We need a soft robotic glove for people whose hand is weak or stiff after a stroke or an injury, so that they can train at home between therapy sessions. Start with the right hand, glove size 9: about 230 mm round the knuckles, with wrists from 165 to 190 mm. It has to close the hand and open it to straight again. I want at least 80° at the finger knuckles and middle joints and 60° at the end joints, and 75° and 60° at the thumb's two joints. The user picks which fingers work. Each fingertip should press with 3 N, one finger alone should move at 30° a second, and all five should close within 10 seconds. Pack a soft ball for grasp practice.

Keep it under 200 g on the hand and 750 g for the whole kit. Apart from the ball, anything that stands on the table has to fit in 150 x 120 x 45 mm before things are plugged in, and the wrist must be free to sit 0.8 m away from it. It should run 2.5 hours on a charge and charge from an ordinary USB-C supply. Therapists also want to connect a second glove whose fingers all move together, and we'll sell a radio strap for the good hand later, so leave a receiver for it. These things get knocked off tables: the heavy parts inside should survive a shock of 300 times gravity. There must be a stop that works even if the software hangs, and it must leave the hand limp.

Plan for 20,000 a year. We have our own toolroom, plastics shop and sewing floor, and I'd like most of the work to land there. How you split it, and what you buy in, is up to you.

**Design reasoning**

**What the hand asks for**

The longest finger sets the torque. The middle finger measures 48 + 30 + 27 = 105 mm from knuckle to tip, so 3 N at the tip needs 3 x 105 = 315 N mm, or 0.32 N m, at the knuckle. The required curl adds up to 220° over three joints. I size for about 250°, because a full fist goes that far.

A 200 g limit on the hand leaves little room for motors, so the drive goes in a box on the table.

**Air instead of pull cables**

Motors in the box could pull sheathed cables. With a 20 mm lever each finger would need 315 / 20 = 16 N and 77 mm of travel. A cable only pulls, so five digits need ten of them, and a jammed gearbox doesn't let go. Air needs one tube per digit, pushes and pulls through it, and goes limp when vented.

A plain rubber tube on each finger would have to stretch by 68 mm on 139 mm, about half its length, and suction would flatten it. A folded bellows opens its folds instead, and suction closes them.

**How a bellows bends a finger**

Each bellows lies on the back of its digit. A braided 0.8 mm tendon runs along both seams of the finger stall, level with the wearer's joints, and can't lengthen. When the bellows grows, the digit curls.

The bellows' axis is 10.5 mm above the cloth and the stall's back is 9.5 mm deep, which gives the 20 mm lever. Where the tendon rises to the anchor, I count 17.5 mm. At 120 kPa on a mean bore of 15 mm the thrust is 0.12 x 177 = 21 N, and the torque 21.2 x 17.5 = 0.37 N m, against the 0.32 needed.

At rest each joint is bent by 8°. From there a 250° fist takes 226° x 20 mm = 79 mm. A long finger has eight runs of five folds, so each fold opens by 2 mm. The folds are 18 mm across, 12.4 mm at the roots, with a 0.6 mm wall in TPU of 80 Shore A.

Clips every 17.4 mm keep the bellows from arching away. Their seats have a single tack across the digit, so the knit can stretch past them. The backs are foam-laminated knit that stretches by 60% along the hand; a fist asks 36%, and 44% on the little finger.

**Ends that carry the thrust**

At the 150 kPa relief pressure the thrust is 27 N. It passes through the nylon anchor and the cap's seat into the tendon, so the cloth doesn't carry it. Suction at 55 kPa pulls with 10 N, and with an estimated 15 N if the hand stays clenched. Four pawls in the anchor hold the inlet, and two ramps in the cap hold the closed end.

**Closing on different hands**

Cuff and palm are slit and open flat, so that a stiff hand can be laid in. The cuff is 210 mm round inside; its ends lap on smaller wrists under a hook tab. Two knuckle straps draw the yoke, with the finger anchors, tight on hands of 205 to 255 mm.

**One pump and a choice of fingers**

Five pumps would add four times 62 g and save the 55 g valve block. That takes the kit from about 655 g to about 850 g, over the limit. One diaphragm pump therefore serves all digits: 4 L/min, +160 to -55 kPa. Its motor is wound to turn a third faster than for 3 L/min, so the pump keeps its size and draws 5.3 W instead of 4 W.

Two three-way valves choose pressure or suction. A block of five chooses the fingers, and one more valve feeds the front port, whose five ways are joined for the second glove. Every finger valve vents when off. A rocker switch cuts the battery rail to pump and valves, whatever the processor does.

Filling all five digits takes about 280 mL of free air. As pressure builds, the pump's flow falls from 67 to about 17 mL/s. Most of the time goes on the last of the air, so the mean is near 34 mL/s, and the digits take 8.2 s. The air in the hose, about 50 mL, adds another 1.5 s. With 3 L/min the mean would be 26 mL/s, and the whole would take 13 s. One finger needs 60 mL, or about 2 s.

**Battery, wiring and hose**

Two lithium cells give 7.4 V and 2,000 mAh. A charger board carries the USB-C socket, a boost charger and a 2 A fuse; everything on at once draws 1.5 A. The control board carries touch keys, lamps, valve switches and the strap's receiver. Keyed plugs end its leads. No wire goes to the glove.

Five tubes of 5 mm with a 3 mm bore run at least 1 m from cuff to box. They share one latched, keyed plug, sealed by five O-rings.

**Surviving a fall**

At 300 g the 62 g pump pushes with 182 N and the 78 g battery with 230 N. The pump stops against rubber buffers on ribbed walls. The pouch cells lie on foam, between foam buffers and flat walls.

**How the pieces are made**

There are 32 clips and 32 clip seats in each glove, 640,000 of each a year, so they are injection moulded in ABS and cemented together. Caps, case shells and sockets are ABS too. The anchor is PA6, because its pawls must flex. Plug and line tee are acetal.

The bellows are moulded on cores, one length for each joint. A whole finger in one piece would need a core for 139 mm of bellows; the longest length is now 87 mm, and the rest bend is moulded into the bonded laps. Four moulds serve all five digits.

Open cloth panels are die-cut flat. Fingertips, pockets, palm and back of the hand curve both ways, so they are heat-shaped over pads and trimmed with 6 mm seam allowances. The faceplate is die-cut polycarbonate; foam, feet and buffers are cut from sheet.

Pump, valves, relief valve, sensor, battery, switch, connectors, screws, O-rings and the 52 mm PVC ball are bought.

**Assembly and service**

Anchors and seats are tacked to the open backs, where the needle has room all round. Then the tendons are laid in, and pockets, palm and cuff are sewn on. Each digit's tube is bonded and leak-tested on the bench, threaded through its clips and snapped into anchor and cap.

In the box, the pump set and the port set are each joined and leak-tested in a nest, then lifted in. The control board goes on last, under the lid. Four screws from below open the case, and the leads are long enough to lift the board and unplug it.

**Check against the brief**

- Fit: met for 230 mm at the knuckles, where the straps take 205 to 255 mm, and wrists of 165 to 190 mm, where the cuff takes 150 to 210 mm.
- Curl: to be tested against the knit's own pull. The stroke is laid out for 89° or more at the finger knuckles, 90° at the middle joints, 70° at the end joints, and 86° and 70° at the thumb.
- Opening to straight: to be tested. Suction gives only 9.7 N x 17.5 mm = 0.17 N m, less than half the closing torque, so a tightly clenched hand may not open fully. Before release, the torque such hands need must be measured with therapists; if it's more, the pump has to suck harder or the bellows get wider, which takes more air.
- 3 N at the fingertip: to be tested. The torque covers it with the finger straight, but the knit's own pull isn't counted. It must be measured, and may take 0.37 - 0.32 = 0.05 N m at most.
- 30° a second with one finger: to be tested.
- Five fingers within 10 s: to be tested. Digits and hose take 330 mL, and 330 / 34 = 9.7 s, so close that it must be timed on the glove. At 7.4 x 9.7 / 10 = 7.2 V, well before the cells are flat, it's already 10 s, so the pump needs more flow or a steady voltage.
- Choice of fingers, second glove, practice ball and strap receiver: met, with the radio link to be tested.
- Hand mass: estimated at 155 g, to be weighed.
- Kit mass: about 570 g plus 85 g of hose, or 702 g with the larger battery below, to be weighed against 750 g.
- Box: met as drawn, 129 x 105 x 36.5 mm over switch and feet. That leaves 21 x 15 x 8.5 mm to grow for the larger battery, whose fit is to be checked.
- 0.8 m of reach: met, with at least 1 m of tube from the cuff.
- 2.5 hours: missed. 14.8 Wh / 7.3 W = 2.0 h with new cells, and no reserve for ageing. It needs 3,200 mAh: 23.7 Wh / 7.3 W = 3.2 h, or 2.6 h once aged to 80%, at a cost of about 47 g. The battery's buffers and the box must be reworked to suit before release. The model doesn't have this yet: it still has the 2,000 mAh battery, with the buffers and box drawn for it.
- USB-C charging: met, from 5 V at 2 A.
- 300 g shock: to be tested. Still to be worked out are the pump's 182 N sideways on its silicone sleeve, and the 55 g valve block's 162 N on its two screws.
- Stop: met. Without current the valves vent the fingers.
- 20,000 a year: the processes suit it, but it isn't shown. Machine and sewing hours must be worked out, also to see whether most of the work lands in your shops; cost isn't worked out either.

Three weak spots remain. The folds' life in cycles is untested, and must be proved before release. The bellows may start to bow between its clips near 145 kPa, just under the relief setting, so the relief valve must open lower or the clips sit closer. In a full fist the thumb lands on the side of the index finger. Whether that grip will do is a question for you; if not, the thumb's bellows must be turned.

design.py (build123d, millimetres) builds the pieces and their assembly, and ends with product, the parts list, where each made piece names the folder of its shop programs. Its other words: bodies: what moves as one, the first standing still; joins: how the copies of a body hold; joints: a tree, each at 0 in the pose drawn; loose: taken away before the rest moves; cables: drawn only; order: each copy with the way it comes from, and how far; show: about six seconds of the product at work; beside: lies by the product; prop: only held or worked on; slings: cloth or cord fast to two bodies; yearly: how many are made in a year; spec: the ratings, loads, sizes and flows of such a product; drives: what moves each axis; tools: tool points with their payload. Part 1 of 3:

FILE: design.py
"""Pneumatic hand rehabilitation glove, right hand, with its table controller, hose and practice ball."""

import collections
import functools
import itertools
import math

from build123d import *


# ---------------------------------------------------------------- actuators
# An actuator is one closed, corrugated tube, threaded through an anchor, a row of clips and a cap. X runs to the tip, Z away from the cloth.
# The tube has one length for each joint, so that four moulds serve all digits. Each is moulded on a core, in TPU of 80 Shore A (12 MPa)
FOLD_D, ROOT_D, FOLD_PITCH, FOLD_WALL, FOLDS = 18, 12.4, 2.4, 0.6, 5
FOLD_R = 0.55  # crests and roots are rounded: the radius in the middle of the wall
BAND_D, BAND_W = 16.3, 7  # the plain band between two runs of folds; the width of the clip on it
STEP = 17.4  # from clip to clip
FIRST_ROOT = (STEP - FOLDS * FOLD_PITCH) / 2  # from a band's middle
RUNS = {"Knuckle bellows": 5, "Little bellows": 4, "Joint bellows": 2, "Tip bellows": 1}  # runs of folds in each length
# A length begins with a cored neck, which is solvent-bonded over the spigot of the inlet or of the length before; 150 kPa shear the lap with 0.1 MPa
LAP, LAP_PLAY, SPIGOT_BORE = (-1.5, FIRST_ROOT), 0.05, 8.4  # from the middle of its holder
NECK_BORE, NECK_WALL, NECK_RIB = ROOT_D - 2 * FOLD_WALL, 1, 1.2  # the rib centres the neck in its holder
HEAD_D, HEAD_BACK, HEAD_END = 15.4, 1.7, 3.7  # the disc that closes the last length, in the cap; its thick stem keeps it flat under suction
CLIP_D, CLIP_BORE, CLIP_LEAD = 20, 16.6, (1.5, 0.9)  # the soft folds snap through the bore
FOOT = 10.5  # from the bellows' axis down to the cloth
# Clips and caps are cemented on low seats, which a button sewer has tacked to the flat cloth through pairs of holes
NEEDLE_HOLE, NEEDLE_PITCH, THREAD_GROOVE = 1.5, 5, 0.3
# A clip's seat has one tack, across the digit, so that the knit stretches on under it: length, width, floor and height; the clip's foot in it
CLIP_SEAT, CLIP_FOOT, SEAT_PLAY = (4.6, 12.2, 1.2, 2), (2.4, 10), 0.1
# A cap's seat lies in a channel under the cap: start, end, width and thickness; its two tacks and the tendon's eyes
CAP_SEAT, CAP_TACKS, CAP_EYES, KEEL = (-1.8, 14.5, 9, 1.7), (0.5, 7.5), 11, (12, 4)
# The anchor is tacked through its own sole: width, thickness, height of the side ribs, reach backward and forward; its tacks and the tendon's eyes
ANCHOR_SOLE, ANCHOR_TACKS, ANCHOR_EYES = (14, 1.2, 3.2, 14.5, 10.5), (-12.3, 8.3), -9
CAP_MOUTH, CAP_L, CAP_NOSE, THUMB_CAP_L, CAP_WALL, CAP_BORE = -2.9, 20, 15.5, 16, 1.5, HEAD_D + 0.3
CATCH_W, CATCH_AT, CATCH_WINDOW, CAP_FLOOR = ROOT_D + 0.4, HEAD_BACK - 0.1, 9.6, 4.9  # two ramps in a cap catch behind the bellows' head; a window lies behind each
STOP_D, STOP_BORE, STOP_AT = 9.2, 6.6, HEAD_END + 0.8  # the tube in a cap that the head bears on, set back so that the rim can spring out behind the ramps
LUG_W, LUG_TOP, MOUTH_LUG, NOSE_LUG = 3, 13.5, 5.2, (10, 15)  # lugs on the little finger keep its folds off the table when the hand lies on its edge
ANCHOR_BACK, ANCHOR_BOSS, ANCHOR_HOLE, INLET_BACK = 6.5, 17, 11.5, 8.8
# Curved pawls in the anchor's wall snap into a groove of the inlet: number, thickness, the slot round them, sweep, and their teeth's height and sweep
PAWLS, PAWL_T, PAWL_SLOT, PAWL_SWEEP, PAWL_TOOTH, PAWL_TOOTH_SWEEP = 4, 1.1, 0.8, 60, 0.5, 25
BARB_D, BARB_L, BARB_TIP, AIR_D = 3.9, 5, 2.6, 1.6  # for tube of 3 bore, which the tip leads into
DRAFT = 0.6
LEAN = math.tan(math.radians(DRAFT))

# Where each digit lies: its anchor, heading, dip and roll.
DIGITS = {
    "index": ((-171, -185.5, 68), -80, 9.2, -6),
    "middle": ((-191.5, -197.5, 74), -95.5, 11.6, 0),
    "ring": ((-214.5, -187.5, 77), -107, 12.6, 4),
    "little": ((-233.5, -168.5, 67), -112.5, 9.6, 8),
    "thumb": ((-133.5, -152.5, 34), -70.5, 6.1, -72),
}
CURL = 8  # at rest a digit is bent so much at each lap: the spigots are moulded at this angle
# The bones of a hand of size 9, from the knuckle to the fingertip
BONES = {"index": (44, 27, 25), "middle": (48, 30, 27), "ring": (45, 28, 26), "little": (36, 22, 25), "thumb": (34, 28)}
THUMB_SLANT = 28  # the thumb's joints lie askew to its bellows, and take it under the fingers toward the palm

# ---------------------------------------------------------------- cloth
# All orange panels are foam-laminated knit, cut so that it stretches by 60% along the hand and is firm across it. Its face takes hook tape.
CLOTH, POCKET_T = 1.5, 1
SEAM, SEAM_STEP = 6, 0.5  # every seam is lapped by this allowance; the stitching squeezes the foam, so that the outer panel stands only so much proud
# A stall is an orange back over a black pocket: width, depth of the back, depth of the pocket, edge radius of the back, reach past the cap's middle.
FINGER_STALL = (24, 9.5, 12, 8.5, 22)  # 67 round inside
THUMB_STALL = (24, 13, 10, 8.5, 16)  # 73 round inside
TIP_ROOM = 4.5  # from the fingertip to the outside of its back's round end
# A pocket takes the last two bones, and a loop the first; the gap between them lets the finger fold. Their lengths, and the height of their straight sides
POCKETS, POCKET_SIDE = {"Finger pocket": 59, "Thumb pocket": 66, "Finger loop": 12}, 4.5
# Length of the back over the knuckle, from the back of the hand to the first lap.
KNUCKLE_BACKS = {"Knuckle back": 3.5 * STEP, "Index back": 2.5 * STEP, "Little back": 1.5 * STEP, "Thumb base back": 2.5 * STEP}
OUTER_BACKS = ("Middle back", "Thumb base back")  # they lap over their neighbours
PIPING_D, THREAD_D = 1.6, 0.5  # the black edging, which carries no load, and the top stitching
TENDON_D = 0.8  # braided polyethylene line that bears 600 N
CUFF_AT, CUFF_HEADING = (-180, -113), -104  # middle of the cuff's front edge
CUFF_L, CUFF_R, CUFF_FLAT, CUFF_T, CUFF_GAP = 55, 27.5, 28, 3, 4  # the gap runs on through the palm
BINDING_W, TAPE = 6, 1
# Cuff and palm open flat, and their ends lap as far as the hand wants. Two hook tapes close them on their loop faces
TAB_W, TAB_WRAP = CUFF_L - 2 * BINDING_W - 4, 90  # the cuff's tab, and the degrees that it reaches round the near side
PALM_STRAP, PALM_STRAP_AT = (24, 60, 5), (50, 2)  # width, length, corner; its middle
SEAM_Z, SEAM_DIP = 23, 4  # the plane in which back and palm are sewn together
HAND_L, PALM_L, CUFF_LAP, HAND_STEP = 76, 70, 8, 21
YOKE_END, YOKE_EDGE, YOKE_HEM = 107, 56, 14  # the yoke carries the back on from the thumb's web to the knuckles
# Two straps of back-to-back hook and loop tape are sewn in the yoke's sides, and lap under the knuckles. They draw the yoke, with the anchors,
# tight on a hand of 205 to 255 round. Width, length under the hand, radius and angle of the turn, length of the sewn end
KNUCKLE_STRAP = (20, 62, 8, 110, 8)
KNUCKLE_STRAPS_AT = [((88, 39.5, 11), 20), ((96, -46, 10), 174)]  # where the turn begins, and the heading
# The seam round the thumb's gusset, and the lines of top stitching on it, seen from above.
GUSSET_SEAM = [(49, 23), (42, 21.5), (31, 17.5), (21, 13.5), (10, 10), (4, 14), (2, 21), (3, 28), (7, 31.5), (15, 34.5), (22, 36.5), (29, 40), (45, 51), (60, 62)]
STITCHING = [[(62, 34), (53, 29.5), (42, 25), (31, 21.5), (22, 19), (13, 17.5)], [(13, 17.5), (13, 21), (13, 25), (13, 30)], [(13, 30), (22, 31), (31, 32)], [(31, 32), (31, 27), (31, 24), (31, 21.5), (31, 17.5)]]
# Rows of the hand, from inside the cuff to past the knuckles: rim on the thumb's side, rim on the far side.
HAND_ROWS = [(33, -38), (33, -38), (44, -43), (56, -48), (68, -52), (80, -54), (92, -55), (104, -56)]
PALM_DEPTH, PALM_RISE, PALM_BEND = 19, 0.13, 17  # at the cuff; how it grows shallower; the width of its rounded sides

# ---------------------------------------------------------------- hose and ball
TUBE_D, THIN_TUBE_D = 5, 4
COLLAR_D, COLLAR_L, TUBE_GRIP, HOSE_BAND_T, HOSE_BAND_L = 7.6, 4.4, 0.4, 1.7, 5  # collars and band are this much tighter than their tubes
BALL_AT, BALL_D, SPIKE_L, SPIKES, BALL_WALL = (-15, -230), 52, 5.5, 200, 1.5

# ---------------------------------------------------------------- controller case, about its middle
CASE_X, CASE_Y, CASE_H = 64.5, 51, 36.5  # half length and half width over the bowed sides; height
LONG_END, SHORT_END, CORNER_R = (50, 48), (62.5, 33), 7  # the ends of a cut corner
WALL, FLOOR_Z, RIM_Z = 2, 1, 34
CASE_ROWS = [(FLOOR_Z, 11), (5.5, 2.4), (8, 0.45), (RIM_Z, 0)]  # height, and how far the side stands in
ROOM_ROWS = [(FLOOR_Z + WALL, 11.5), (7.1, 3.7), (8.7, 2.45), (RIM_Z, WALL)]
FACE_T, BORDER = 0.8, 1.6
PLATE_T, WELL_GAP = 1.2, 0.1  # the lid under the faceplate; from its light wells down to the board
FEET = [(x, y) for x in (-38, 38) for y in (-26, 26)]
FOOT_D = 12
VENTS, VENT = [(x, -25) for x in (-5, -0.5, 4, 8.5, 13, 17.5)], (22, 2.6)  # for the pump's air, the heat and the beeper
CASE_SCREWS, COLUMN_Z = [(x, y) for x in (-49, 49) for y in (-36, 36)], 21
SCREW_D, SCREW_L, SCREW_HEAD, PILOT, SCREW_CLEAR = 2.9, 9.5, 5.5, 2.3, 3.2
SMALL_D, SMALL_L, SMALL_HEAD, SMALL_PILOT = 2.2, 6.5, 4.2, 1.75

# ---------------------------------------------------------------- hose ports: X across, Y out of the wall
PORT_Y, PORT_Z, REAR_X, PORT_PITCH = 50.3, 23, 5, 6.5
WAYS = [(k - 2) * PORT_PITCH for k in range(5)]
PLUG_W, PLUG_H, PLUG_IN, PLUG_OUT = 34.2, 7.4, 5, 16
SOCKET_W, SOCKET_FACE, SOCKET_DROP, EAR_W, EAR_H, EAR_Y = 38, 1.3, 5.6, 43, 10, (-3.9, -2.4)
RING_BORE, RING_CORD = 3, 1.5  # the O-rings
NOSE_D, NOSE_L, GLAND_D, GLAND_L = 3.1, 3.4, 5.5, 2  # squeezes an O-ring by a fifth
SEAL_T, SEAL_HOLE = 1, 3.6  # a plate is cemented over the glands, and shuts the O-rings in the socket
POCKET_L = PLUG_IN + SEAL_T
KEY_W, KEY_H, KEYWAY_W, LEAD_IN = 1.9, 0.9, 2.4, 0.8  # the key takes the plug one way up; mouth, key and plug have the lead-in
PIN_JOINT = 6  # where the two bores of a way meet
NOSE_ROOT = 0.1 - PLUG_IN  # the noses start inside the drafted front face
SHROUD_BACK, SOCKET_BACK, GALLERY_BACK = 8.8, 10.3, 13.3
GALLERY_Y, GALLERY_D, GALLERY_END, STOPPER_HEAD = -10.8, 3, 18, (3.8, 1)
# The air pushes a plug out with 6 N. Two arms latch it behind square ledges, and let go when their pads are pinched with 5 N
LATCH_T, LATCH_H, LATCH_GAP, LATCH_ROOT = 1.3, 6, 1, 1.6
PINCH_AT, PINCH_L, PINCH_H = 8, 3, 1.5  # the pads: from the wall, length, height
TOOTH_H, TOOTH, TOOTH_PLAY = 3, 0.75, 0.15
BAND_AT, BAND_HEADING = (6, 100, 20), 95

# ---------------------------------------------------------------- inside the controller
LINK_L, LINK_BORE = 11, 3  # the short silicone tubes
LOW_Z, DECK_Z, DECK_T = 9, 15, 2
PUMP_AT, PUMP_D, MOTOR_D, PUMP_ENDS = (40.5, 0, 16.8), 27, 24.4, (-27, 3, 29)
PUMP_TABS, PUMP_ROOT, PUMP_PORTS = 14, 27, (7, 20)  # suction, pressure
SLEEVE_Y, SLEEVE_L, SLEEVE_T, SLEEVE_EAR, EAR_T = -15, 14, 1.5, 17, 3
SPACER_D, SPACER_L = 4, 2.5  # the screws tighten on these, and squeeze the sleeve's ears by a sixth
PUMP_PILOT_Z = (FLOOR_Z + WALL, 5.5)  # the floors of their pilot holes: the outer one lies over the case's bevel, and ends a wall above it
PUMP_PAD, PUMP_PAD_T, PUMP_PAD_Y, PUMP_PAD_GAP = (10, 20, 2), 1, 16, 0.7  # foam under and over the pump's head
# A wall with a rubber buffer stops the pump at each end: a knock of 182 N presses on it with 2.2 MPa, and the pump moves 0.3.
PUMP_BUFFER, PUMP_BUFFER_T, PUMP_BUFFER_SQUEEZE, PUMP_STOP_T = (12, 8, 1), 1.5, 0.15, 2
NOSE_BUFFER_AT, TAIL_BUFFER_AT = (48.5, 14.5), (PUMP_AT[0], 9.2)  # x and z: beside the charger board, and under the motor's bearing
NOSE_WEB = (7, 3)  # joins the wall at the pump's nose fully to the column behind it
VALVE_L, VALVE_W = 20, 12
VALVE_X = PUMP_ROOT - LINK_L - VALVE_L / 2
TEE_X, TEE_D = VALVE_X - VALVE_L / 2 - LINK_L - 3, 5
SENSE_Y, SENSE_Z, SENSE_TUBE = -1, 12.5, (4.5, 2.5)  # the upright branch to the sensor, the foot of its tube, and the tube's diameters
TEE_ENDS = (SENSE_Y - 3, PUMP_PORTS[1] + 3)
BLOCK_W, BLOCK_D = 44, 24
BLOCK_BACK = PORT_Y - SOCKET_BACK - LINK_L
BLOCK_FRONT = BLOCK_BACK - BLOCK_D
PORT_VALVE_X, SUPPLY_X = -PORT_PITCH, 10
PORT_VALVE_Y = BLOCK_FRONT - LINK_L - VALVE_L / 2
DECK_SCREWS = [(3.5, -3.2), (16, -3.2)]
DECK_PINS, BLOCK_PINS, PIN_D, PIN_HOLE = [(-11, -2), (9.8, -5)], [(x, 2.2) for x, _ in DECK_SCREWS], 1.8, 2  # they locate the deck and the valve block
BATTERY, BATTERY_AT = (34, 52, 20.5), (-40, -4, 5.5)
PAD_T, PAD_SQUEEZE, STRAP_T = 2, 0.7, 1.5
STRAP_Z = BATTERY_AT[2] + BATTERY[2] + PAD_T - PAD_SQUEEZE
# The pouch cells lie on foam, between foam buffers and flat walls: a knock of 230 N presses on them with 1 MPa at most.
BED, BED_T, BUFFER, BUFFER_SQUEEZE = (22, BATTERY[1] - 4, 2), 3, (22, 14, 2), 0.5
CRADLE_T, CRADLE_LOW = 2, 11.5  # the end walls; the height of the walls where leads cross them
FRONT_RIB_SHIFT = 1  # the rib to the board's front post lies off its middle, clear of the strap's post
CRADLE_X, CRADLE_Y = BATTERY[0] / 2 + 0.3, BATTERY[1] / 2 + PAD_T - BUFFER_SQUEEZE
STRAP_SPAN, STRAP_HOLE = BATTERY[1] + 9, 3
STRAP_SCREWS = [(BATTERY_AT[0], BATTERY_AT[1] + side * STRAP_SPAN / 2) for side in (-1, 1)]
STRAP, PAD = (11, STRAP_SPAN + 7.5, 5), (10, BATTERY[1] - 8, 2)  # width, length, corner
BOARD_Z, BOARD_T = 31, 1.2
BOARD_CORNER = [(59.5, 20), (55, 31.8), (47, 31.8), (44.8, 34), (44.8, 43)]  # cut back round the lid's boss
BOARD_OUTLINE = [(i * x, j * y) for i, j in ((1, 1), (-1, 1), (-1, -1), (1, -1)) for x, y in BOARD_CORNER[::i * j]]
BOARD_SCREWS = [(-36, -40.2), (40, -40.2), (56.8, -2), (-40, 40.2)]
# The tall posts of strap and board: place and height. They are cored out from below.
POSTS = [(at, STRAP_Z) for at in STRAP_SCREWS] + [(at, BOARD_Z) for at in BOARD_SCREWS]
POST_D, POST_PILOT, POST_CORE = 4.8, 6.3, 2.4
CHARGER_Z, CHARGER_T = 8.5, 1.6
CHARGER_OUTLINE = [(-11, 30.2), (43.5, 30.2), (43.5, 38), (42.5, 39), (42.5, 46), (29, 46), (29, 44), (23.5, 44), (23.5, 46), (-11, 46)]
CHARGER_SCREWS = [(-7, 35), (19, 35)]
USB_X, USB_WINDOW = 35.5, (12.8, 7.2)  # takes the boot of a USB-C plug, 12.35 x 6.5
SWITCH_AT, SWITCH_PANEL = (-29.5, 48.9, 14), 2  # the stop and power switch, on a flat in the rear wall
SWITCH_CUT, SWITCH_BEZEL, SWITCH_DEPTH, SWITCH_TABS, SWITCH_TAB_L = (13.5, 8.5), (15, 10.5), 10.5, 5, 4  # miniature rocker KCD11
# JST PH headers: ways, x, y, turn. The first list hangs under the control board, the second stands on the charger.
HEADERS = {"supply": (3, -30, 34, 0), "pump": (2, 31.5, -40, 0), "fingers": (6, -18.5, -16, 90), "pressure": (2, -17, 33, 0), "suction": (2, -27, -37, 0), "front port": (2, 4, -16, 90),
           "sensor": (3, -15.8, -29.8, 90)}
CHARGER_HEADERS = {"battery": (4, 27.9, 33.8, 0), "out": (3, 39.1, 33.8, 0)}
HEADER_H, HEADER_PITCH, LEAD_PLUG_H, CORE_D = 6, 2, 7.5, 1.2
HEADER_TAIL = 1.2  # the pins are cropped to this height over the control board, which leaves 1.1 under the lid
CORE_COLOURS = ["red", "yellow", "green", "blue", "white", "black"]
SENSOR, SENSOR_PORT, SENSOR_CARRIER = (7, 7, 3.5), (3, 5.9), (8, 11, 1)  # SOP-6 with a port on top, sold on a carrier with a lead
SENSOR_AT = (TEE_X, SENSE_Y, SENSE_Z + LINK_L + SENSOR[2])

# ---------------------------------------------------------------- the panel's lit windows
DIGIT_X, DIGIT_Y, SEGMENT = (11, 20, 29, 38), 15.5, (3.4, 1.8)
SEGMENTS = [(0, 5.2, 0), (2.9, 2.6, 90), (2.9, -2.6, 90), (0, -5.2, 0), (-2.9, -2.6, 90), (-2.9, 2.6, 90), (0, 0, 0)]  # a to g
BAR_CENTRE, BAR_R, BAR_STEP = (24.5, 27), 33, 8.5
BARS = [(BAR_CENTRE[0] + BAR_R * math.sin(math.radians(a)), BAR_CENTRE[1] - BAR_R * math.cos(math.radians(a)), a) for a in [(k - 3.5) * BAR_STEP for k in range(8)]]
LAMPS, LAMP_D = [(15.5, 4.5), (24.5, 4.5), (33.5, 4.5), (48, 15), (36, 27)], 2.8
FINGER_KEYS, FINGER_KEY_D = [(-49, 5), (-37, 15), (-25, 16), (-14, 4), (-10, -17)], 4.5
PALM_KEYS, PALM_KEY_D = [(-43 + 10.5 * k, -26.5) for k in range(3)], 6
MAIN_KEYS, MAIN_KEY_D = [(5.5 + 11.2 * k, -32.5) for k in range(4)] + [(22.3, -18.5)], 7.5
KEYS = [(at, d) for places, d in ((FINGER_KEYS, FINGER_KEY_D), (PALM_KEYS, PALM_KEY_D), (MAIN_KEYS, MAIN_KEY_D)) for at in places]
KEY_PAD_D, KEY_DISH = 9.2, 0.3  # solid plastic carries a key's field up to the finger; a dish spreads its light


def outline(points, plane=Plane.XY):
    """A closed polygon to extrude or revolve."""
    with BuildSketch(plane) as sketch:
        Polygon(*points, align=None)
    return sketch.sketch


# ================================================================ the digits' frames
def bellows_names(digit):
    """The lengths of the digit's bellows, from the hand to the tip."""
    return ["Little bellows" if digit == "little" else "Knuckle bellows"] + ["Joint bellows"] * (len(BONES[digit]) - 2) + ["Tip bellows"]


def run_counts(digit):
    return [RUNS[name] for name in bellows_names(digit)]


def starts(digit):
    """How far from the anchor each length begins, and the last one ends."""
    return [count * STEP for count in itertools.accumulate(run_counts(digit), initial=0)]


def stall_of(digit):
    return THUMB_STALL if digit == "thumb" else FINGER_STALL


@functools.cache
def frames(digit):
    """The frame at the start of each length of bellows, and the frame of each holder from the anchor to the cap."""
    at, heading, dip, roll = DIGITS[digit]
    run, runs, holders = Pos(at) * Rot(Z=heading) * Rot(Y=dip) * Rot(X=roll), [], []
    for count in run_counts(digit):
        holders += [run * Rot(Y=-CURL / 2 if runs else 0)] + [run * Pos(X=k * STEP) for k in range(1, count)]
        runs.append(run)
        run = run * Pos(X=count * STEP) * Rot(Y=CURL)
    return runs, holders + [run * Rot(Y=-CURL)]


def back_names(digit):
    """The digit's backs, from the hand to the tip."""
    if digit == "thumb":
        return ["Thumb base back", "Thumb tip back"]
    return [{"index": "Index back", "little": "Little back"}.get(digit, "Knuckle back"), "Middle back", "Tip back"]


def pocket_name(digit):
    return "Thumb pocket" if digit == "thumb" else "Finger pocket"


def point(frame, x=0.0, y=0.0, z=0.0):
    return (frame * Pos(x, y, z)).position


def way(frame, x=0.0, y=0.0, z=0.0):
    return point(frame, x, y, z) - point(frame)


# ================================================================ actuator pieces
def along_x(points):
    """A solid of revolution about X from (x, radius), closed square at both ends."""
    with BuildPart() as part:
        revolve(outline([(points[0][0], 0), *points, (points[-1][0], 0)]), Axis.X)
    return part.part


def folds(runs, inset=0.0):
    """The solid shape of a length's folds, from the first root to the last. Inset by the wall, it is the air inside."""
    out = FOLD_WALL / 2 - inset
    root, crest, band = ((d - FOLD_WALL) / 2 for d in (ROOT_D, FOLD_D, BAND_D))
    # The wall winds round these turns: x, the radius that it reaches, and 1 for a crest or -1 for a root.
    turns = []
    for run, k in itertools.product(range(runs), range(-1, 2 * FOLDS + 2)):
        x = run * STEP + FIRST_ROOT + k * FOLD_PITCH / 2
        turns.append((x, crest if 0 < k < 2 * FOLDS else band, 1) if k % 2 else (x, root, -1))
    first, last = (Vector(turns[k][0], root + out) for k in (1, -2))
    flanks = []
    for pair in itertools.pairwise(turns[1:-1]):
        a, b = (Vector(x, r - side * FOLD_R) for x, r, side in pair)
        slope = math.atan2((b - a).Y, (b - a).X) + math.asin((pair[1][2] - pair[0][2]) * FOLD_R / (b - a).length)
        flanks.append([centre + Vector(-math.sin(slope), math.cos(slope)) * (side * FOLD_R + out) for centre, (_, _, side) in zip((a, b), pair)])
    with BuildPart() as part:
        with BuildSketch():
            with BuildLine():
                lines = [Line(*flank, mode=Mode.PRIVATE) for flank in flanks]
                add(lines + [TangentArc(line @ 1, end, tangent=line % 1, mode=Mode.PRIVATE) for line, end in zip(lines, [start for start, _ in flanks[1:]] + [last])])
                TangentArc(first, flanks[0][0], tangent=(1, 0))
                Polyline(last, (last.X, 0), (first.X, 0), first)
            make_face()
        revolve(axis=Axis.X)
    return part.part


def spigot_side():
    """A spigot as (x, radius), from its shoulder over the lead-in to its tip."""
    r = (NECK_BORE - LAP_PLAY) / 2
    return [(LAP[0], r), (LAP[1] - 0.4, r), (LAP[1], r - 0.4)]


def bellows_body(runs, closed=False):
    """The outside of a length of bellows, from the middle of its first holder to that of its last."""
    end, root, neck, rib_side = runs * STEP, ROOT_D / 2, NECK_BORE / 2 + NECK_WALL, NECK_RIB / 2
    with BuildPart() as nose:
        if closed:
            add(along_x([(-FIRST_ROOT, root), (HEAD_BACK, root), (HEAD_BACK + 0.05, HEAD_D / 2), (HEAD_END - 0.5, HEAD_D / 2), (HEAD_END, HEAD_D / 2 - 0.5)]))
        else:
            add(along_x([(-FIRST_ROOT, root), (0, root)]))
            split(bisect_by=Plane(point(Rot(Y=CURL), LAP[0]), z_dir=way(Rot(Y=CURL), 1)), keep=Keep.BOTTOM)
            add(along_x(spigot_side()).rotate(Axis.Y, CURL))
    with BuildPart() as part:
        add(along_x([(LAP[0], neck), (-rib_side, neck), (0.1 - rib_side, BAND_D / 2), (rib_side - 0.1, BAND_D / 2), (rib_side, neck), (FIRST_ROOT - 0.9, neck), (FIRST_ROOT, root)]))
        add([folds(runs), nose.part.moved(Pos(X=end))])
    return part.part


def bellows_core(runs, closed=False, past=1):
    """The air in a length of bellows, carried on past its open ends."""
    end, r = runs * STEP, NECK_BORE / 2
    with BuildPart() as part:
        add([along_x([(LAP[0] - past, r), (FIRST_ROOT, r)]), folds(runs, FOLD_WALL)])
        if closed:
            add(along_x([(end - FIRST_ROOT, SPIGOT_BORE / 2), (end + HEAD_BACK, SPIGOT_BORE / 2 - 0.1)]))
        else:
            split(bisect_by=Plane.YZ.offset(end - FIRST_ROOT - 0.5), keep=Keep.BOTTOM)
            add(along_x([(end - FIRST_ROOT - 1, SPIGOT_BORE / 2), (end + LAP[1] + 1, SPIGOT_BORE / 2 - 0.1)]))
    return part.part


def bellows(runs, closed=False):
    with BuildPart() as part:
        add(bellows_body(runs, closed))
        add(bellows_core(runs, closed), mode=Mode.SUBTRACT)
    return part.part


def make_knuckle_bellows():
    return bellows(RUNS["Knuckle bellows"])


def make_little_bellows():
    return bellows(RUNS["Little bellows"])


def make_joint_bellows():
    return bellows(RUNS["Joint bellows"])


def make_tip_bellows():
    return bellows(RUNS["Tip bellows"], closed=True)


def barb(root, sign=1, plain=False):
    """A tube barb as (x, radius), from its root to its tip. A plain one only tapers: its tube is caught between two parts."""
    r = BARB_D / 2
    ridge = [(BARB_L - 1.3, r - 0.15)] if plain else [(BARB_L - 2.4, r - 0.3), (BARB_L - 2.4, r)]
    return [(root + sign * x, y) for x, y in [(0, r - 0.1), *ridge, (BARB_L, BARB_TIP / 2)]]


def make_inlet():
    """Is bonded into the bellows' first neck. Its flange bears in the anchor under pressure, and its groove on the pawls under suction."""
    half, stem, ledge = BAND_W / 2, ANCHOR_HOLE / 2 - 0.1, -ANCHOR_BACK - 0.1
    flange, floor = CLIP_BORE / 2 - 0.5, 1.4 - INLET_BACK
    outside = [*spigot_side()[::-1], (LAP[0] - 0.05, flange), (0.4 - half, flange), (0.05 - half, flange - 0.4),
               (-half, stem), (ledge + 2, stem), (ledge + 0.8, stem - PAWL_TOOTH), (ledge, stem - PAWL_TOOTH), (ledge, stem), (ledge - 1, stem), (0.1 - INLET_BACK, stem - PAWL_TOOTH)]
    inside = [(-INLET_BACK - BARB_L, AIR_D / 2), (floor, AIR_D / 2 + 0.07), (floor, SPIGOT_BORE / 2 - 0.1), (LAP[1], SPIGOT_BORE / 2)]
    with BuildPart() as part:
        revolve(outline(outside + barb(-INLET_BACK, -1) + inside), Axis.X)
    return part.part


def sole(width, thickness, ribs, back, front):
    """The ribbed plate under the anchor. It is drafted both ways from the mould's parting."""
    with BuildPart() as part:
        with BuildSketch(Plane.YZ) as section:
            with Locations((0, -FOOT)):
                Rectangle(width, thickness, align=(Align.CENTER, Align.MIN))
                with GridLocations(width - thickness, 1, 2, 1):
                    Rectangle(thickness, ribs, align=(Align.CENTER, Align.MIN))
        extrude(section.sketch, -back, taper=DRAFT)
        extrude(section.sketch, front, taper=DRAFT)
    return part.part


def needle_holes(rows, thickness, groove=0.0):
    """A pair of holes through a sole at each of the rows, and the groove in which the thread crosses from one to the other."""
    with BuildPart() as part:
        with BuildSketch(Plane.XY.offset(-FOOT)):
            with Locations([(x, side * NEEDLE_PITCH / 2) for x in rows for side in (-1, 1)]):
                Circle(NEEDLE_HOLE / 2)
        extrude(amount=thickness)
        if groove:
            with BuildSketch(Plane.XY.offset(thickness - groove - FOOT)):
                with Locations([(x, 0) for x in rows]):
                    SlotCenterToCenter(NEEDLE_PITCH, NEEDLE_HOLE + 0.2, rotation=90)
            extrude(amount=groove + 0.5)
    return part.part


def ring_side():
    """Half of a clip's section as (x, radius), from its outside over the lead-in to its bore."""
    half, r, bore_r = BAND_W / 2, CLIP_D / 2, CLIP_BORE / 2
    return [(0, r), (half - 0.4, r - 0.04), (half, r - 0.3), (half, bore_r + CLIP_LEAD[1]), (half - CLIP_LEAD[0], bore_r + 0.03), (0, bore_r)]


def lug(start, end, root):
    """A guard lug along the digit, its sides leaning in toward both ends."""
    plan = [(start, -LUG_W / 2 + 0.1), ((start + end) / 2, -LUG_W / 2), (end, -LUG_W / 2 + 0.1)]
    return outline(plan + [(x, -y) for x, y in plan[::-1]], Plane.XY.offset(root))


def make_clip(lugged=False):
    """A ring that narrows toward its flat foot, where the folds lie closest."""
    half, r, side, floor = BAND_W / 2, CLIP_D / 2, ring_side(), CLIP_SEAT[2] - FOOT
    flank = [(CLIP_SEAT[0] / 2 - 0.1, floor), (half + 1, 0), (half + 1, r + 1)]
    with BuildPart() as part:
        revolve(outline(side + [(-x, y) for x, y in side[-2:0:-1]]), Axis.X)
        add(saddle(*CLIP_FOOT))
        extrude(outline(flank + [(-x, z) for x, z in flank[::-1]], Plane.XZ), r + 1, both=True, mode=Mode.INTERSECT)
        if lugged:
            extrude(lug(-half + 0.5, half - 0.5, r - 0.6), LUG_TOP - r + 0.6, dir=(0, 0, 1))
    return part.part


def saddle(length, width):
    """Fills the wedges under a ring."""
    with BuildPart() as part:
        with BuildSketch(Plane.YZ):
            with Locations((0, 0.5 - FOOT)):
                Rectangle(width, FOOT - 0.5, align=(Align.CENTER, Align.MIN))
            Circle(CLIP_D / 2 - 0.6, mode=Mode.SUBTRACT)
        extrude(amount=length / 2, both=True)
    return part.part


def make_clip_seat():
    """A two-hole button whose raised ends take the clip's foot. The arched bellows lifts it with 12 N at most."""
    length, width, floor, height = CLIP_SEAT
    with BuildPart() as part:
        with BuildSketch(Plane.XY.offset(floor - FOOT)):
            RectangleRounded(length, width, 1)
            Rectangle(*(size + SEAT_PLAY for size in CLIP_FOOT), mode=Mode.SUBTRACT)
        extrude(amount=height - floor)
        Cylinder(CLIP_D / 2 + SEAT_PLAY, length, rotation=(0, 90, 0), mode=Mode.SUBTRACT)
        with BuildSketch(Plane.XY.offset(-FOOT)):
            RectangleRounded(length, width, 1)
        extrude(amount=floor)
        add(needle_holes([0], floor, THREAD_GROOVE), mode=Mode.SUBTRACT)
    return part.part


def make_lug_clip():
    return make_clip(lugged=True)


def pawl_slots():
    """The slots that free the anchor's pawls, each behind its pawl and round its tip."""
    r = ANCHOR_HOLE / 2 + PAWL_T + PAWL_SLOT / 2
    with BuildPart() as part:
        with BuildSketch(Plane.YZ.offset(-ANCHOR_BACK)):
            with PolarLocations(0, PAWLS):
                SlotArc(Edge.make_circle(r, start_angle=0, end_angle=PAWL_SWEEP), PAWL_SLOT)
                with Locations((r - 1.5, 0)):
                    Rectangle(3, PAWL_SLOT)
        extrude(amount=ANCHOR_BACK - BAND_W / 2, taper=-DRAFT)
    return part.part


def make_anchor():
    """Takes the actuator's thrust, 27 N at most, into the tendon that is tied through its eyes. Its long sole keeps it from tipping with 12 N at each end."""
    half, r, hole, boss = BAND_W / 2, CLIP_D / 2, ANCHOR_HOLE / 2, ANCHOR_BOSS / 2
    cup = [(-half, CLIP_BORE / 2 - 0.05), (-half, hole + 0.3), (-half - 0.6, hole + 0.03), (-ANCHOR_BACK, hole), (-ANCHOR_BACK, boss - 0.3), (0.3 - ANCHOR_BACK, boss),
           (-half - 1, boss + 0.05), (-half - 1, r - 0.8), (-half - 0.3, r - 0.05)]
    tooth = outline([(-ANCHOR_BACK, hole + 0.2), (-ANCHOR_BACK, hole - PAWL_TOOTH), (0.4 - ANCHOR_BACK, hole - PAWL_TOOTH), (2 - ANCHOR_BACK, hole + 0.2)])
    with BuildPart() as part:
        revolve(outline(ring_side() + cup), Axis.X)
        for k in range(PAWLS):
            revolve(Rot(X=k * 360 / PAWLS) * tooth, Axis.X, PAWL_TOOTH_SWEEP)
        add(pawl_slots(), mode=Mode.SUBTRACT)
        add(sole(*ANCHOR_SOLE))
        add(saddle(CLIP_FOOT[0], ANCHOR_SOLE[0] - 0.6))
        add(needle_holes([*ANCHOR_TACKS, ANCHOR_EYES], ANCHOR_SOLE[1]), mode=Mode.SUBTRACT)
    return part.part


def cap_section(x, width, top, bottom, radius, wall=0.0):
    with BuildSketch(Plane.YZ.offset(x)) as sketch:
        with Locations((0, (top + bottom) / 2)):
            Rectangle(width - 2 * wall, top - bottom - 2 * wall)
        fillet(sketch.vertices().group_by(Axis.Y)[-1], radius - wall)
        fillet(sketch.vertices().group_by(Axis.Y)[0], max(5, radius - 1.5) - wall)
    return sketch.sketch


def head_stop(floor):
    """The tube that stands on a cap's front wall and takes the bellows' thrust."""
    return outline([(floor, STOP_D / 2 + 0.2), (STOP_AT, STOP_D / 2), (STOP_AT, STOP_BORE / 2), (floor, STOP_BORE / 2 - 0.2)])


def catch_window(depth=6):
    """The window in a cap's +Y side, whose rear edge is the catch."""
    with BuildPart() as part:
        with BuildSketch(Plane.XZ.offset(0.2 - CATCH_W / 2)):
            with Locations(((CATCH_AT + CAP_FLOOR) / 2, 0)):
                Rectangle(CAP_FLOOR - CATCH_AT, CATCH_WINDOW)
        extrude(amount=-depth, taper=-DRAFT)
    return part.part


def head_room():
    """What a cap's collar leaves free: the bore between the two ramps, and the windows."""
    r = CAP_BORE / 2
    with BuildPart() as part:
        add(along_x([(CAP_MOUTH, r + 0.5), (CAP_MOUTH + 0.5, r + 0.04), (CAP_FLOOR, r - 0.05)]))
        for side in (1, -1):
            ramp = [(-CATCH_AT - 0.4, r + 0.2), (CATCH_AT - 0.4, CATCH_W / 2), (CATCH_AT + 0.5, CATCH_W / 2), (CATCH_AT + 0.5, r + 0.2)]
            extrude(outline([(x, side * y) for x, y in ramp]), r, both=True, mode=Mode.SUBTRACT)
        add([catch_window(), catch_window().rotate(Axis.X, 180)])
    return part.part


def nose_room(end):
    """The hollow in a cap's nose, as large as the core that passes between the ramps."""
    start, r, half = CAP_FLOOR - 0.8, CAP_BORE / 2 - 0.15, CATCH_W / 2 - 0.05
    lean = (end - start) * LEAN
    with BuildPart() as part:
        add(along_x([(start, r), (end, r - lean)]))
        extrude(outline([(start, half), (end, half - lean), (end, lean - half), (start, -half)]), r + 1, both=True, mode=Mode.INTERSECT)
    return part.part


def under_cap(start, end, width, height, taper):
    """A bar that lies on the cloth and tapers along the digit: a cap's keel, its channel or its seat."""
    with BuildPart() as part:
        with BuildSketch(Plane.YZ.offset(start)):
            with Locations((0, -FOOT)):
                Rectangle(width, height, align=(Align.CENTER, Align.MIN))
        extrude(amount=end - start, taper=taper)
    return part.part


def keel():
    return under_cap(CAP_MOUTH, CAP_SEAT[1], *KEEL, DRAFT)


def seat_channel():
    """Its rear wall bears on the seat under the bellows' thrust."""
    start, _, width, thickness = CAP_SEAT
    return under_cap(start, CAP_L + 1, width + SEAT_PLAY, thickness, -DRAFT)


def make_cap_seat():
    """Hands the thrust to the tendon. The cap's moment, 0.28 N m at most, pulls on the rear tack with 20 N; suction pulls on the front one with 9 N."""
    with BuildPart() as part:
        add(under_cap(*CAP_SEAT, -DRAFT))
        split(bisect_by=Plane.XY.offset(-FOOT))
        chamfer(part.faces().sort_by(Axis.Z)[-1].edges(), 0.3)
        add([needle_holes(CAP_TACKS, CAP_SEAT[3], THREAD_GROOVE), needle_holes([CAP_EYES], CAP_SEAT[3], TENDON_D - 0.1)], mode=Mode.SUBTRACT)
    return part.part


def make_finger_cap(lugged=False):
    # x, width, top, bottom, radius of the top edges
    rows = [(CAP_MOUTH, 19.6, 9.8, -FOOT + 0.3, 9), (5.5, 19.4, 9.7, -FOOT + 0.4, 8.9), (7, 16.6, 8.2, -FOOT + 0.42, 5.5), (CAP_NOSE, 16.2, 7.6, -FOOT + 0.52, 5), (CAP_L, 14, 0.5, -FOOT + 0.58, 4)]
    room = [(CAP_FLOOR - 0.8, 16.2, 8.2, -9.2, 5.5), (CAP_NOSE - 0.8, 15.9, 7.6, -9, 5.3), (CAP_L - CAP_WALL, 14.6, 1.4, -8.9, 4)]
    with BuildPart() as hollow:
        loft([cap_section(*row, CAP_WALL) for row in room], ruled=True)
        add(nose_room(CAP_L), mode=Mode.INTERSECT)
    with BuildPart() as tube:
        revolve(head_stop(CAP_L), Axis.X)
        loft([cap_section(*row, CAP_WALL / 2) for row in [rows[0], (CAP_NOSE - 0.5, *rows[3][1:]), (CAP_L - CAP_WALL / 2, 14.3, 1, *rows[4][3:])]], ruled=True, mode=Mode.INTERSECT)
    with BuildPart() as part:
        loft([cap_section(*row) for row in rows], ruled=True)
        add(keel())
        add([head_room(), hollow.part, seat_channel()], mode=Mode.SUBTRACT)
        add(tube.part)
        if lugged:
            with BuildSketch(Plane.YZ.offset(CAP_MOUTH)):
                with Locations((0, 9.2)):
                    Rectangle(LUG_W, LUG_TOP - 9.2, align=(Align.CENTER, Align.MIN))
            extrude(amount=MOUTH_LUG, taper=1)
            extrude(lug(*NOSE_LUG, 7.2), LUG_TOP - 8.2, dir=(0, 0, 1))
    return part.part


def make_lug_cap():
    return make_finger_cap(lugged=True)


def make_thumb_cap():
    r, end = CLIP_D / 2, THUMB_CAP_L
    with BuildPart() as part:
        add([along_x([(CAP_MOUTH, r), (5.5, r - 0.1), (6.2, 9.2), (end - 1.4, 9.05), (end, 7.8)]), keel()])
        add([head_room(), nose_room(end - CAP_WALL), seat_channel()], mode=Mode.SUBTRACT)
        revolve(head_stop(end - 1), Axis.X)
    return part.part


# ================================================================ cloth pieces
# Open panels are die-cut flat. Those that curve both ways are heat-shaped over a pad, as foam laminate is, and trimmed with their allowances on.
def trough(name):
    """A stall panel's width, depth, edge radius and thickness, and 1 if it lies above the seam or -1 if below."""
    width, back_depth, pocket_depth, radius, _ = THUMB_STALL if "Thumb" in name else FINGER_STALL
    if name in POCKETS:
        return width + 2 * POCKET_T, pocket_depth, pocket_depth - POCKET_SIDE, POCKET_T, -1
    proud = SEAM_STEP * (name in OUTER_BACKS)
    return width + 2 * proud, back_depth + proud, radius + proud, CLOTH, 1


def panel_ends(name):
    """Along the bellows: a panel's start, the start of the allowance on its sides, its end, and whether that is closed."""
    tip = RUNS["Tip bellows"] * STEP + (THUMB_STALL if "Thumb" in name else FINGER_STALL)[4]
    if name in POCKETS:
        return -POCKETS[name], 0, 0, "pocket" in name
    if "tip" in name.lower():
        return -SEAM / 2, -SEAM / 2, tip, True
    start = -KNUCKLE_BACKS[name] - SEAM if name in KNUCKLE_BACKS else -RUNS["Joint bellows"] * STEP - SEAM / 2
    sides = {"Middle back": tip - POCKETS["Finger pocket"], "Thumb base back": tip - POCKETS["Thumb pocket"], "Little back": SEAM / 2}
    return start, sides.get(name, -POCKETS["Finger loop"]), SEAM / 2, False


def pad(name, inset=0.0, skirt=SEAM):
    """The solid shape of a stall's panel, carried on past its seam on z = 0 by a skirt. Inset by the cloth, it is the room for the finger."""
    (width, depth, radius, _, sign), (start, _, end, closed) = trough(name), panel_ends(name)
    start, end = start - width, end if closed else end + width
    with BuildPart() as part:
        with BuildSketch(Plane.XY.offset(-sign * skirt)):
            with Locations(((start + end) / 2, 0)):
                SlotOverall(end - start - 2 * inset, width - 2 * inset)
        extrude(amount=sign * (skirt + depth - inset))
        fillet(part.faces().sort_by(Axis.Z)[-1 if sign > 0 else 0].edges(), radius - inset)
    return part.part


def panel(name):
    # A back has one panel for each joint, lapped under a clip; the tip's and the middle one serve all four fingers
    (width, depth, _, thickness, sign), (start, sides, end, closed) = trough(name), panel_ends(name)
    with BuildPart() as part:
        add(pad(name))
        add(pad(name, thickness), mode=Mode.SUBTRACT)
        with BuildSketch(Plane.XZ):
            with Locations((start, 0)):
                Rectangle(end - start + closed, depth + 1, align=(Align.MIN, Align.MIN if sign > 0 else Align.MAX))
            if sides < end:
                with Locations((sides, 0)):
                    Rectangle(end - sides + closed, SEAM + 1, align=(Align.MIN, Align.MAX))
        extrude(amount=width, both=True, mode=Mode.INTERSECT)
    return part.part


def make_knuckle_back():
    return panel("Knuckle back")


def make_index_back():
    return panel("Index back")


def make_little_back():
    return panel("Little back")


def make_middle_back():
    return panel("Middle back")


def make_tip_back():
    return panel("Tip back")


def make_thumb_base_back():
    return panel("Thumb base back")


def make_thumb_tip_back():
    return panel("Thumb tip back")


def make_finger_pocket():
    return panel("Finger pocket")


def make_thumb_pocket():
    return panel("Thumb pocket")


def make_finger_loop():
    return panel("Finger loop")


def seam_frame(digit, k):
    """Where the back under a length of bellows lies: the tip's is measured from the last lap, the others back from the next."""
    counts = run_counts(digit)
    return frames(digit)[0][k] * Pos(X=counts[k] * STEP if k < len(counts) - 1 else 0, Z=-FOOT - stall_of(digit)[1])


def pocket_frame(digit):
    """At the pocket's tip. It lies half way between the slopes of the two backs that it is sewn to."""
    width, depth, _, _, reach = stall_of(digit)
    return frames(digit)[1][-1] * Pos(reach - width / 2, 0, -FOOT - depth) * Rot(Y=-CURL / 2) * Pos(X=width / 2 + POCKET_T)


def stall_root(digit):
    """How far from the anchor the stall leaves the back of the hand."""
    return starts(digit)[1] - KNUCKLE_BACKS[back_names(digit)[0]]


CUFF = Pos(*CUFF_AT, CUFF_R + TAPE) * Rot(Z=CUFF_HEADING)
HAND = Pos(*CUFF_AT, SEAM_Z) * Rot(Z=CUFF_HEADING) * Rot(Y=SEAM_DIP)
# The back of the hand runs along these lines, from the thumb's side over to the far side. Each starts on the cuff's inside
# (side, degrees up from level) and goes on along a digit (across, down from the bellows' axis, degrees that the cloth leans there).
# The last three numbers say how far it has left the cuff's shape for the digit's in the three rows after the cuff.
RAILS = [
    ((0.6, 8), ("thumb", 4, FOOT, 0), (1, 1, 1)),
    ((0.6, 22), ("thumb", -4, FOOT, 0), (1, 1, 1)),
    ((0.7, 38), ("thumb", -10.5, 13.5, 50), (0.7, 1, 1)),
    ((0.85, 56), ("thumb", -13.5, 23.5, 80), (0.3, 0.8, 1)),
    ((1, 76), ("index", 12.5, 17, -70), (0.3, 0.75, 1)),
    ((1, 88), ("index", 5, FOOT, 0), (0.35, 0.85, 1)),
    ((0.65, 90), ("index", -5, FOOT, -8), (0.4, 0.95, 1)),
    ((-0.1, 90), ("middle", 2, FOOT, -10), (0.26, 0.7, 0.98)),
    ((-0.45, 90), ("middle", -5, FOOT, 0), (0.3, 0.75, 0.98)),
    ((-0.8, 90), ("ring", 5, FOOT, 0), (0.3, 0.75, 0.98)),
    ((-1, 80), ("ring", -4, FOOT, 12), (0.3, 0.75, 0.98)),
    ((-1, 56), ("little", 4, FOOT, 10), (0.35, 0.85, 1)),
    ((-1, 40), ("little", -5, FOOT, 0), (0.35, 0.85, 1)),
    ((-1, 20), ("little", -13, 17, 62), (0.35, 0.85, 1)),
]


def on_row(frame, y, z, lean, x):
    """Where a line along the frame's X crosses the hand's row at x, and the way across the hand there."""
    frame = HAND.inverse() * frame
    start, along = point(frame, 0, y, z), way(frame, 1)
    across = way(frame, 0, -math.cos(math.radians(lean)), -math.sin(math.radians(lean)))
    return start + along * ((x - start.X) / along.X), (across - along * (across.X / along.X)).normalized()


def back_rows():
    """Points and tangents of the back's outside, row by row."""
    rows, r = [], CUFF_R - CUFF_T
    for k, (near, far) in enumerate(HAND_ROWS):
        x = (k - 1) * HAND_STEP
        row = [(Vector(x, near, 0), Vector(0, -0.05, 1))]
        for (side, angle), (digit, across, down, lean), blends in RAILS:
            sign, a, blend = math.copysign(1, side), math.radians(angle), (0, 0, *blends, 1, 1, 1)[k]
            p, s = on_row(CUFF, side * CUFF_FLAT / 2 + sign * r * math.cos(a), r * math.sin(a), -sign * (90 - angle), x)
            q, t = on_row(frames(digit)[0][0], across, -down, lean, x)
            row.append((p + (q - p) * blend, (s + (t - s) * blend).normalized()))
        rows.append(row + [(Vector(x, far, 0), Vector(0, -0.05, -1))])
    return rows


def palm_rows():
    rows = []
    for k, (near, far) in enumerate(HAND_ROWS):
        x, near, far = (k - 1) * HAND_STEP, near + 2 * SEAM_STEP, far - 2 * SEAM_STEP  # the palm laps over the back's rims
        depth, bend = PALM_DEPTH - PALM_RISE * x, CUFF_R - CUFF_T if k < 2 else PALM_BEND
        rows.append([(Vector(x, y, z), Vector(0, *t).normalized()) for y, z, t in [
            (far, 0, (0.02, -1)), (far + bend / 3, -0.68 * depth, (bend, -1.1 * depth)), (far + bend, -depth, (1, 0)),
            (near - bend, -depth, (1, 0)), (near - bend / 3, -0.68 * depth, (bend, 1.1 * depth)), (near, 0, (0.02, 1))]])
    return rows

def hand_pad(rows, inset=0.0, skirt=9):
    """A solid through the rows, carried on past the seam by a skirt. Inset by the cloth, it is the pad that the panel is shaped over."""
    wires = []
    for k, row in enumerate(rows):
        points = []
        for i, (p, t) in enumerate(row):
            normal = (rows[min(k + 1, len(rows) - 1)][i][0] - rows[max(k - 1, 0)][i][0]).cross(t).normalized()
            flat = Vector(0, normal.Y, normal.Z)
            points.append(p + flat * (inset / flat.length ** 2))
        tangents = [t.normalized() for _, t in row]
        points = [points[0] - tangents[0] * (skirt + inset), *points, points[-1] + tangents[-1] * (skirt + inset)]
        tangents = [tangents[0], *tangents, tangents[-1]]
        gaps = [(b - a).length for a, b in zip(points, points[1:])]
        # one cubic arc from point to point, so that the cloth never swings out between two rails
        poles = [points[0]]
        for a, b, s, t, gap in zip(points, points[1:], tangents, tangents[1:], gaps):
            poles += [a + s * gap / 3, b - t * gap / 3, b]
        arcs = [Edge.make_bezier(*poles[i:i + 4]) for i in range(0, len(poles) - 1, 3)]
        wires.append(Wire([*arcs, Edge.make_line(points[-1], points[0])]))
    return Solid.make_loft(wires)


def hand_panel(rows, along, across, up, proud=0.0):
    """The cloth between two places along the hand, two across it and two heights."""
    with BuildPart() as part:
        add(hand_pad(rows, -proud))
        add(hand_pad(rows, CLOTH - proud), mode=Mode.SUBTRACT)
        with Locations((along[0], across[0], up[0])):
            Box(*(end - start for start, end in (along, across, up)), align=Align.MIN, mode=Mode.INTERSECT)
    return part.part


def make_hand_back():
    return hand_panel(back_rows(), (-CUFF_LAP, HAND_L), (-100, 100), (-SEAM / 2, 100))


def make_yoke():
    return hand_panel(back_rows(), (HAND_L - SEAM, YOKE_END), (-100, YOKE_EDGE), (YOKE_HEM, 100), SEAM_STEP)


def make_palm():
    """The palm is slit from end to end, in line with the cuff's opening."""
    return hand_panel(palm_rows(), (-CUFF_LAP, PALM_L), (CUFF_GAP / 2, 100), (-100, SEAM / 2))


def make_palm_flap():
    return hand_panel(palm_rows(), (-CUFF_LAP, PALM_L), (-100, -CUFF_GAP / 2), (-100, SEAM / 2))


def make_palm_strap():
    return flat_cut(PALM_STRAP, TAPE)


def make_knuckle_strap():
    width, length, radius, angle, end = KNUCKLE_STRAP
    turn = Axis((0, 0, radius + TAPE), (1, 0, 0))
    with BuildPart() as part:
        with BuildSketch(Plane.XZ) as section:
            Rectangle(width, TAPE, align=(Align.CENTER, Align.MIN))
        extrude(amount=length)
        fillet(part.edges().filter_by(Axis.Z).group_by(Axis.Y)[0], PALM_STRAP[2])
        revolve(section.sketch, turn, angle)
        extrude(section.sketch.rotate(turn, angle), -end)
    return part.part


def wrap(radius, thickness, width):
    """A strip rolled round the wrist, open underneath."""
    with BuildPart() as part:
        with BuildSketch(Plane.YZ):
            SlotCenterToCenter(CUFF_FLAT, 2 * (radius + thickness))
            SlotCenterToCenter(CUFF_FLAT, 2 * radius, mode=Mode.SUBTRACT)
            with Locations((0, -radius)):
                Rectangle(CUFF_GAP, 4 * thickness, mode=Mode.SUBTRACT)
        extrude(amount=-width)
    return part.part


def make_cuff():
    return wrap(CUFF_R - CUFF_T, CUFF_T, CUFF_L)


def make_cuff_binding():
    return wrap(CUFF_R, TAPE, BINDING_W)


def make_cuff_tab():
    """Is sewn under the cuff's far end, crosses the opening and hooks on round the near side."""
    with BuildPart() as part:
        with BuildSketch(Plane.XZ.offset(-CUFF_FLAT / 2)) as section:
            with Locations((0, -CUFF_R - TAPE / 2)):
                Rectangle(TAB_W, TAPE)
        extrude(amount=CUFF_FLAT)
        revolve(section.sketch, Axis((0, CUFF_FLAT / 2, 0), (1, 0, 0)), TAB_WRAP)
    return part.part


# ================================================================ hose pieces and ball
def make_collar():
    half, r = COLLAR_L / 2, COLLAR_D / 2
    side = [(0.5, r - 0.4), (0.8, r), (half - 0.4, r), (half, r - 0.4), (half, TUBE_D / 2 + 0.1), (half - 0.3, (TUBE_D - TUBE_GRIP) / 2)]
    with BuildPart() as part:
        revolve(outline(side + [(-x, y) for x, y in side[::-1]]), Axis.X)
    return part.part


def make_hose_band():
    inner = TUBE_D - TUBE_GRIP
    half, r = HOSE_BAND_L / 2, inner / 2 + HOSE_BAND_T
    side = [(0.5, r - 0.5), (0.9, r), (half - 0.4, r), (half, r - 0.4), (half, inner / 2 + 0.3), (half - 0.3, inner / 2)]
    section = outline([(x, y + 2 * TUBE_D) for x, y in side + [(-x, y) for x, y in side[::-1]]])
    with BuildPart() as end:
        revolve(section.rotate(Axis((0, 2 * TUBE_D, 0), (1, 0, 0)), -90), Axis((0, 2 * TUBE_D, 0), (1, 0, 0)), 180)
        extrude(end.faces().filter_by(Axis.Y), 2 * TUBE_D)
        mirror(about=Plane.XZ)
    return end.part


def along_y(points):
    """A solid of revolution about Y from (y, radius)."""
    with BuildPart() as part:
        revolve(outline([(r, y) for y, r in points]), Axis.Y)
    return part.part


def nipple(root, sign=1, plain=False):
    """A barb along Y, reaching 1 into the wall that it stands on."""
    return along_y([(root - sign, 0), (root - sign, BARB_D / 2 - 0.1), *barb(root, sign, plain), (root + sign * BARB_L, 0)])


def bore(d, start, end):
    """An air way along Y, narrowing toward its end."""
    return along_y([(start, 0), (start, d / 2), (end, d / 2 - abs(end - start) * LEAN), (end, 0)])


def latch():
    """The arm on the plug's +X side, with its finger pad and its tooth."""
    outer, inner, tip, root, face = PLUG_W / 2, PLUG_W / 2 - LATCH_T, 0.3 - PLUG_IN, PLUG_OUT - LATCH_ROOT, EAR_Y[1] - TOOTH_PLAY
    near, far = PINCH_AT - PINCH_L / 2, PINCH_AT + PINCH_L / 2
    with BuildPart() as part:
        with BuildSketch() as plan:
            Polygon((inner, tip), (outer - 0.4, tip), (outer, tip + 0.6), (outer, near - 1), (outer + PINCH_H, near), (outer + PINCH_H, far), (outer, far + 0.5), (outer, PLUG_OUT - 0.1),
                    (inner - LATCH_GAP - 0.5, PLUG_OUT - 0.1), (inner - LATCH_GAP - 0.5, root), (inner, root), align=None)
            fillet(plan.vertices().filter_by(lambda v: v.Y > 3 and v.X > inner - 0.1), 0.5)
        extrude(amount=LATCH_H / 2, both=True)
        extrude(outline([(outer - 0.4, tip), (outer + TOOTH, face - 0.3), (outer + TOOTH, face), (outer - 0.4, face)]), TOOTH_H / 2, both=True)
    return part.part


def make_plug():
    with BuildPart() as part:
        with BuildSketch():
            with Locations((0, (PLUG_OUT - PLUG_IN) / 2)):
                Rectangle(PLUG_W - 2 * (LATCH_T + LATCH_GAP), PLUG_IN + PLUG_OUT)
        extrude(amount=PLUG_H / 2, both=True, taper=DRAFT)
        chamfer([e for e in part.edges() if abs(e.center().Z) > PLUG_H / 2 - 0.1 and e.center().Y < PLUG_OUT - 1], LEAD_IN)
        add([latch(), latch().rotate(Axis.Y, 180)])
        # pockets between the ways, above and below; the outer ones run out between ribs, and an inner one at the nose as the keyway
        for side in (1, -1):
            with BuildSketch(Plane.XY.offset(side * PLUG_H / 2)):
                with GridLocations(PORT_PITCH, 1, 4, 1):
                    for start, end in ((1.6 - PLUG_IN, 2.3), (3.6, PLUG_OUT + 1)):
                        with Locations((0, (start + end) / 2)):
                            Rectangle(KEYWAY_W, end - start)
            extrude(amount=-side * 2.9, mode=Mode.SUBTRACT)
        half = KEYWAY_W / 2
        flank = [(half + LEAD_IN, -PLUG_IN), (half, LEAD_IN - PLUG_IN), (half, 2 - PLUG_IN)]
        extrude(outline(flank + [(-x, y) for x, y in flank[::-1]], Plane((PORT_PITCH / 2, 0, PLUG_H / 2))), KEY_H + 0.3, dir=(0, 0, -1), mode=Mode.SUBTRACT)
        with Locations([(x, 0) for x in WAYS]):
            r, tip = NOSE_D / 2, -PLUG_IN - NOSE_L
            add(along_y([(NOSE_ROOT, 0), (NOSE_ROOT, r), (tip + 0.6, r), (tip, r - 0.35), (tip, 0)]))
            add(nipple(PLUG_OUT))
            add(bore(AIR_D, tip, PIN_JOINT), mode=Mode.SUBTRACT)
            add(bore(AIR_D, PLUG_OUT + BARB_L, PIN_JOINT), mode=Mode.SUBTRACT)
    return part.part


def seal_outline():
    """The seal plate is as large as the plug's front, with a notch for the key."""
    x, y, left, right = PLUG_W / 2, PLUG_H / 2, (PORT_PITCH - KEYWAY_W) / 2, (PORT_PITCH + KEYWAY_W) / 2
    return [(-x, -y), (x, -y), (x, y), (right, y), (right, y - KEY_H - 0.2), (left, y - KEY_H - 0.2), (left, y), (-x, y)]


def make_seal_plate():
    with BuildPart() as part:
        with BuildSketch() as plan:
            Polygon(*seal_outline(), align=None)
            fillet(plan.vertices(), 0.5)
            with Locations([(x, 0) for x in WAYS]):
                Circle(SEAL_HOLE / 2, mode=Mode.SUBTRACT)
        extrude(amount=SEAL_T)
    return part.part


def pocket_section(depth, flare=0.0):
    """The pocket that takes the plug, with the key in its roof."""
    with BuildSketch(Plane.XZ.offset(depth)) as sketch:
        Rectangle(PLUG_W + 0.5 + 2 * flare, PLUG_H + 0.5 + 2 * flare)
        with Locations((PORT_PITCH / 2, PLUG_H / 2 + flare)):
            Rectangle(KEY_W - flare, 2 * KEY_H, mode=Mode.SUBTRACT)
    return sketch.sketch


def latch_window(depth=6):
    """The window in a socket's +X side, whose front edge is the ledge for the tooth."""
    with BuildPart() as part:
        with BuildSketch(Plane.YZ.offset(PLUG_W / 2 - 0.2)):
            with Locations(((EAR_Y[1] - PLUG_IN + 0.1) / 2, 0)):
                Rectangle(EAR_Y[1] + PLUG_IN - 0.1, TOOTH_H + 0.8)
        extrude(amount=depth, taper=-DRAFT)
    return part.part
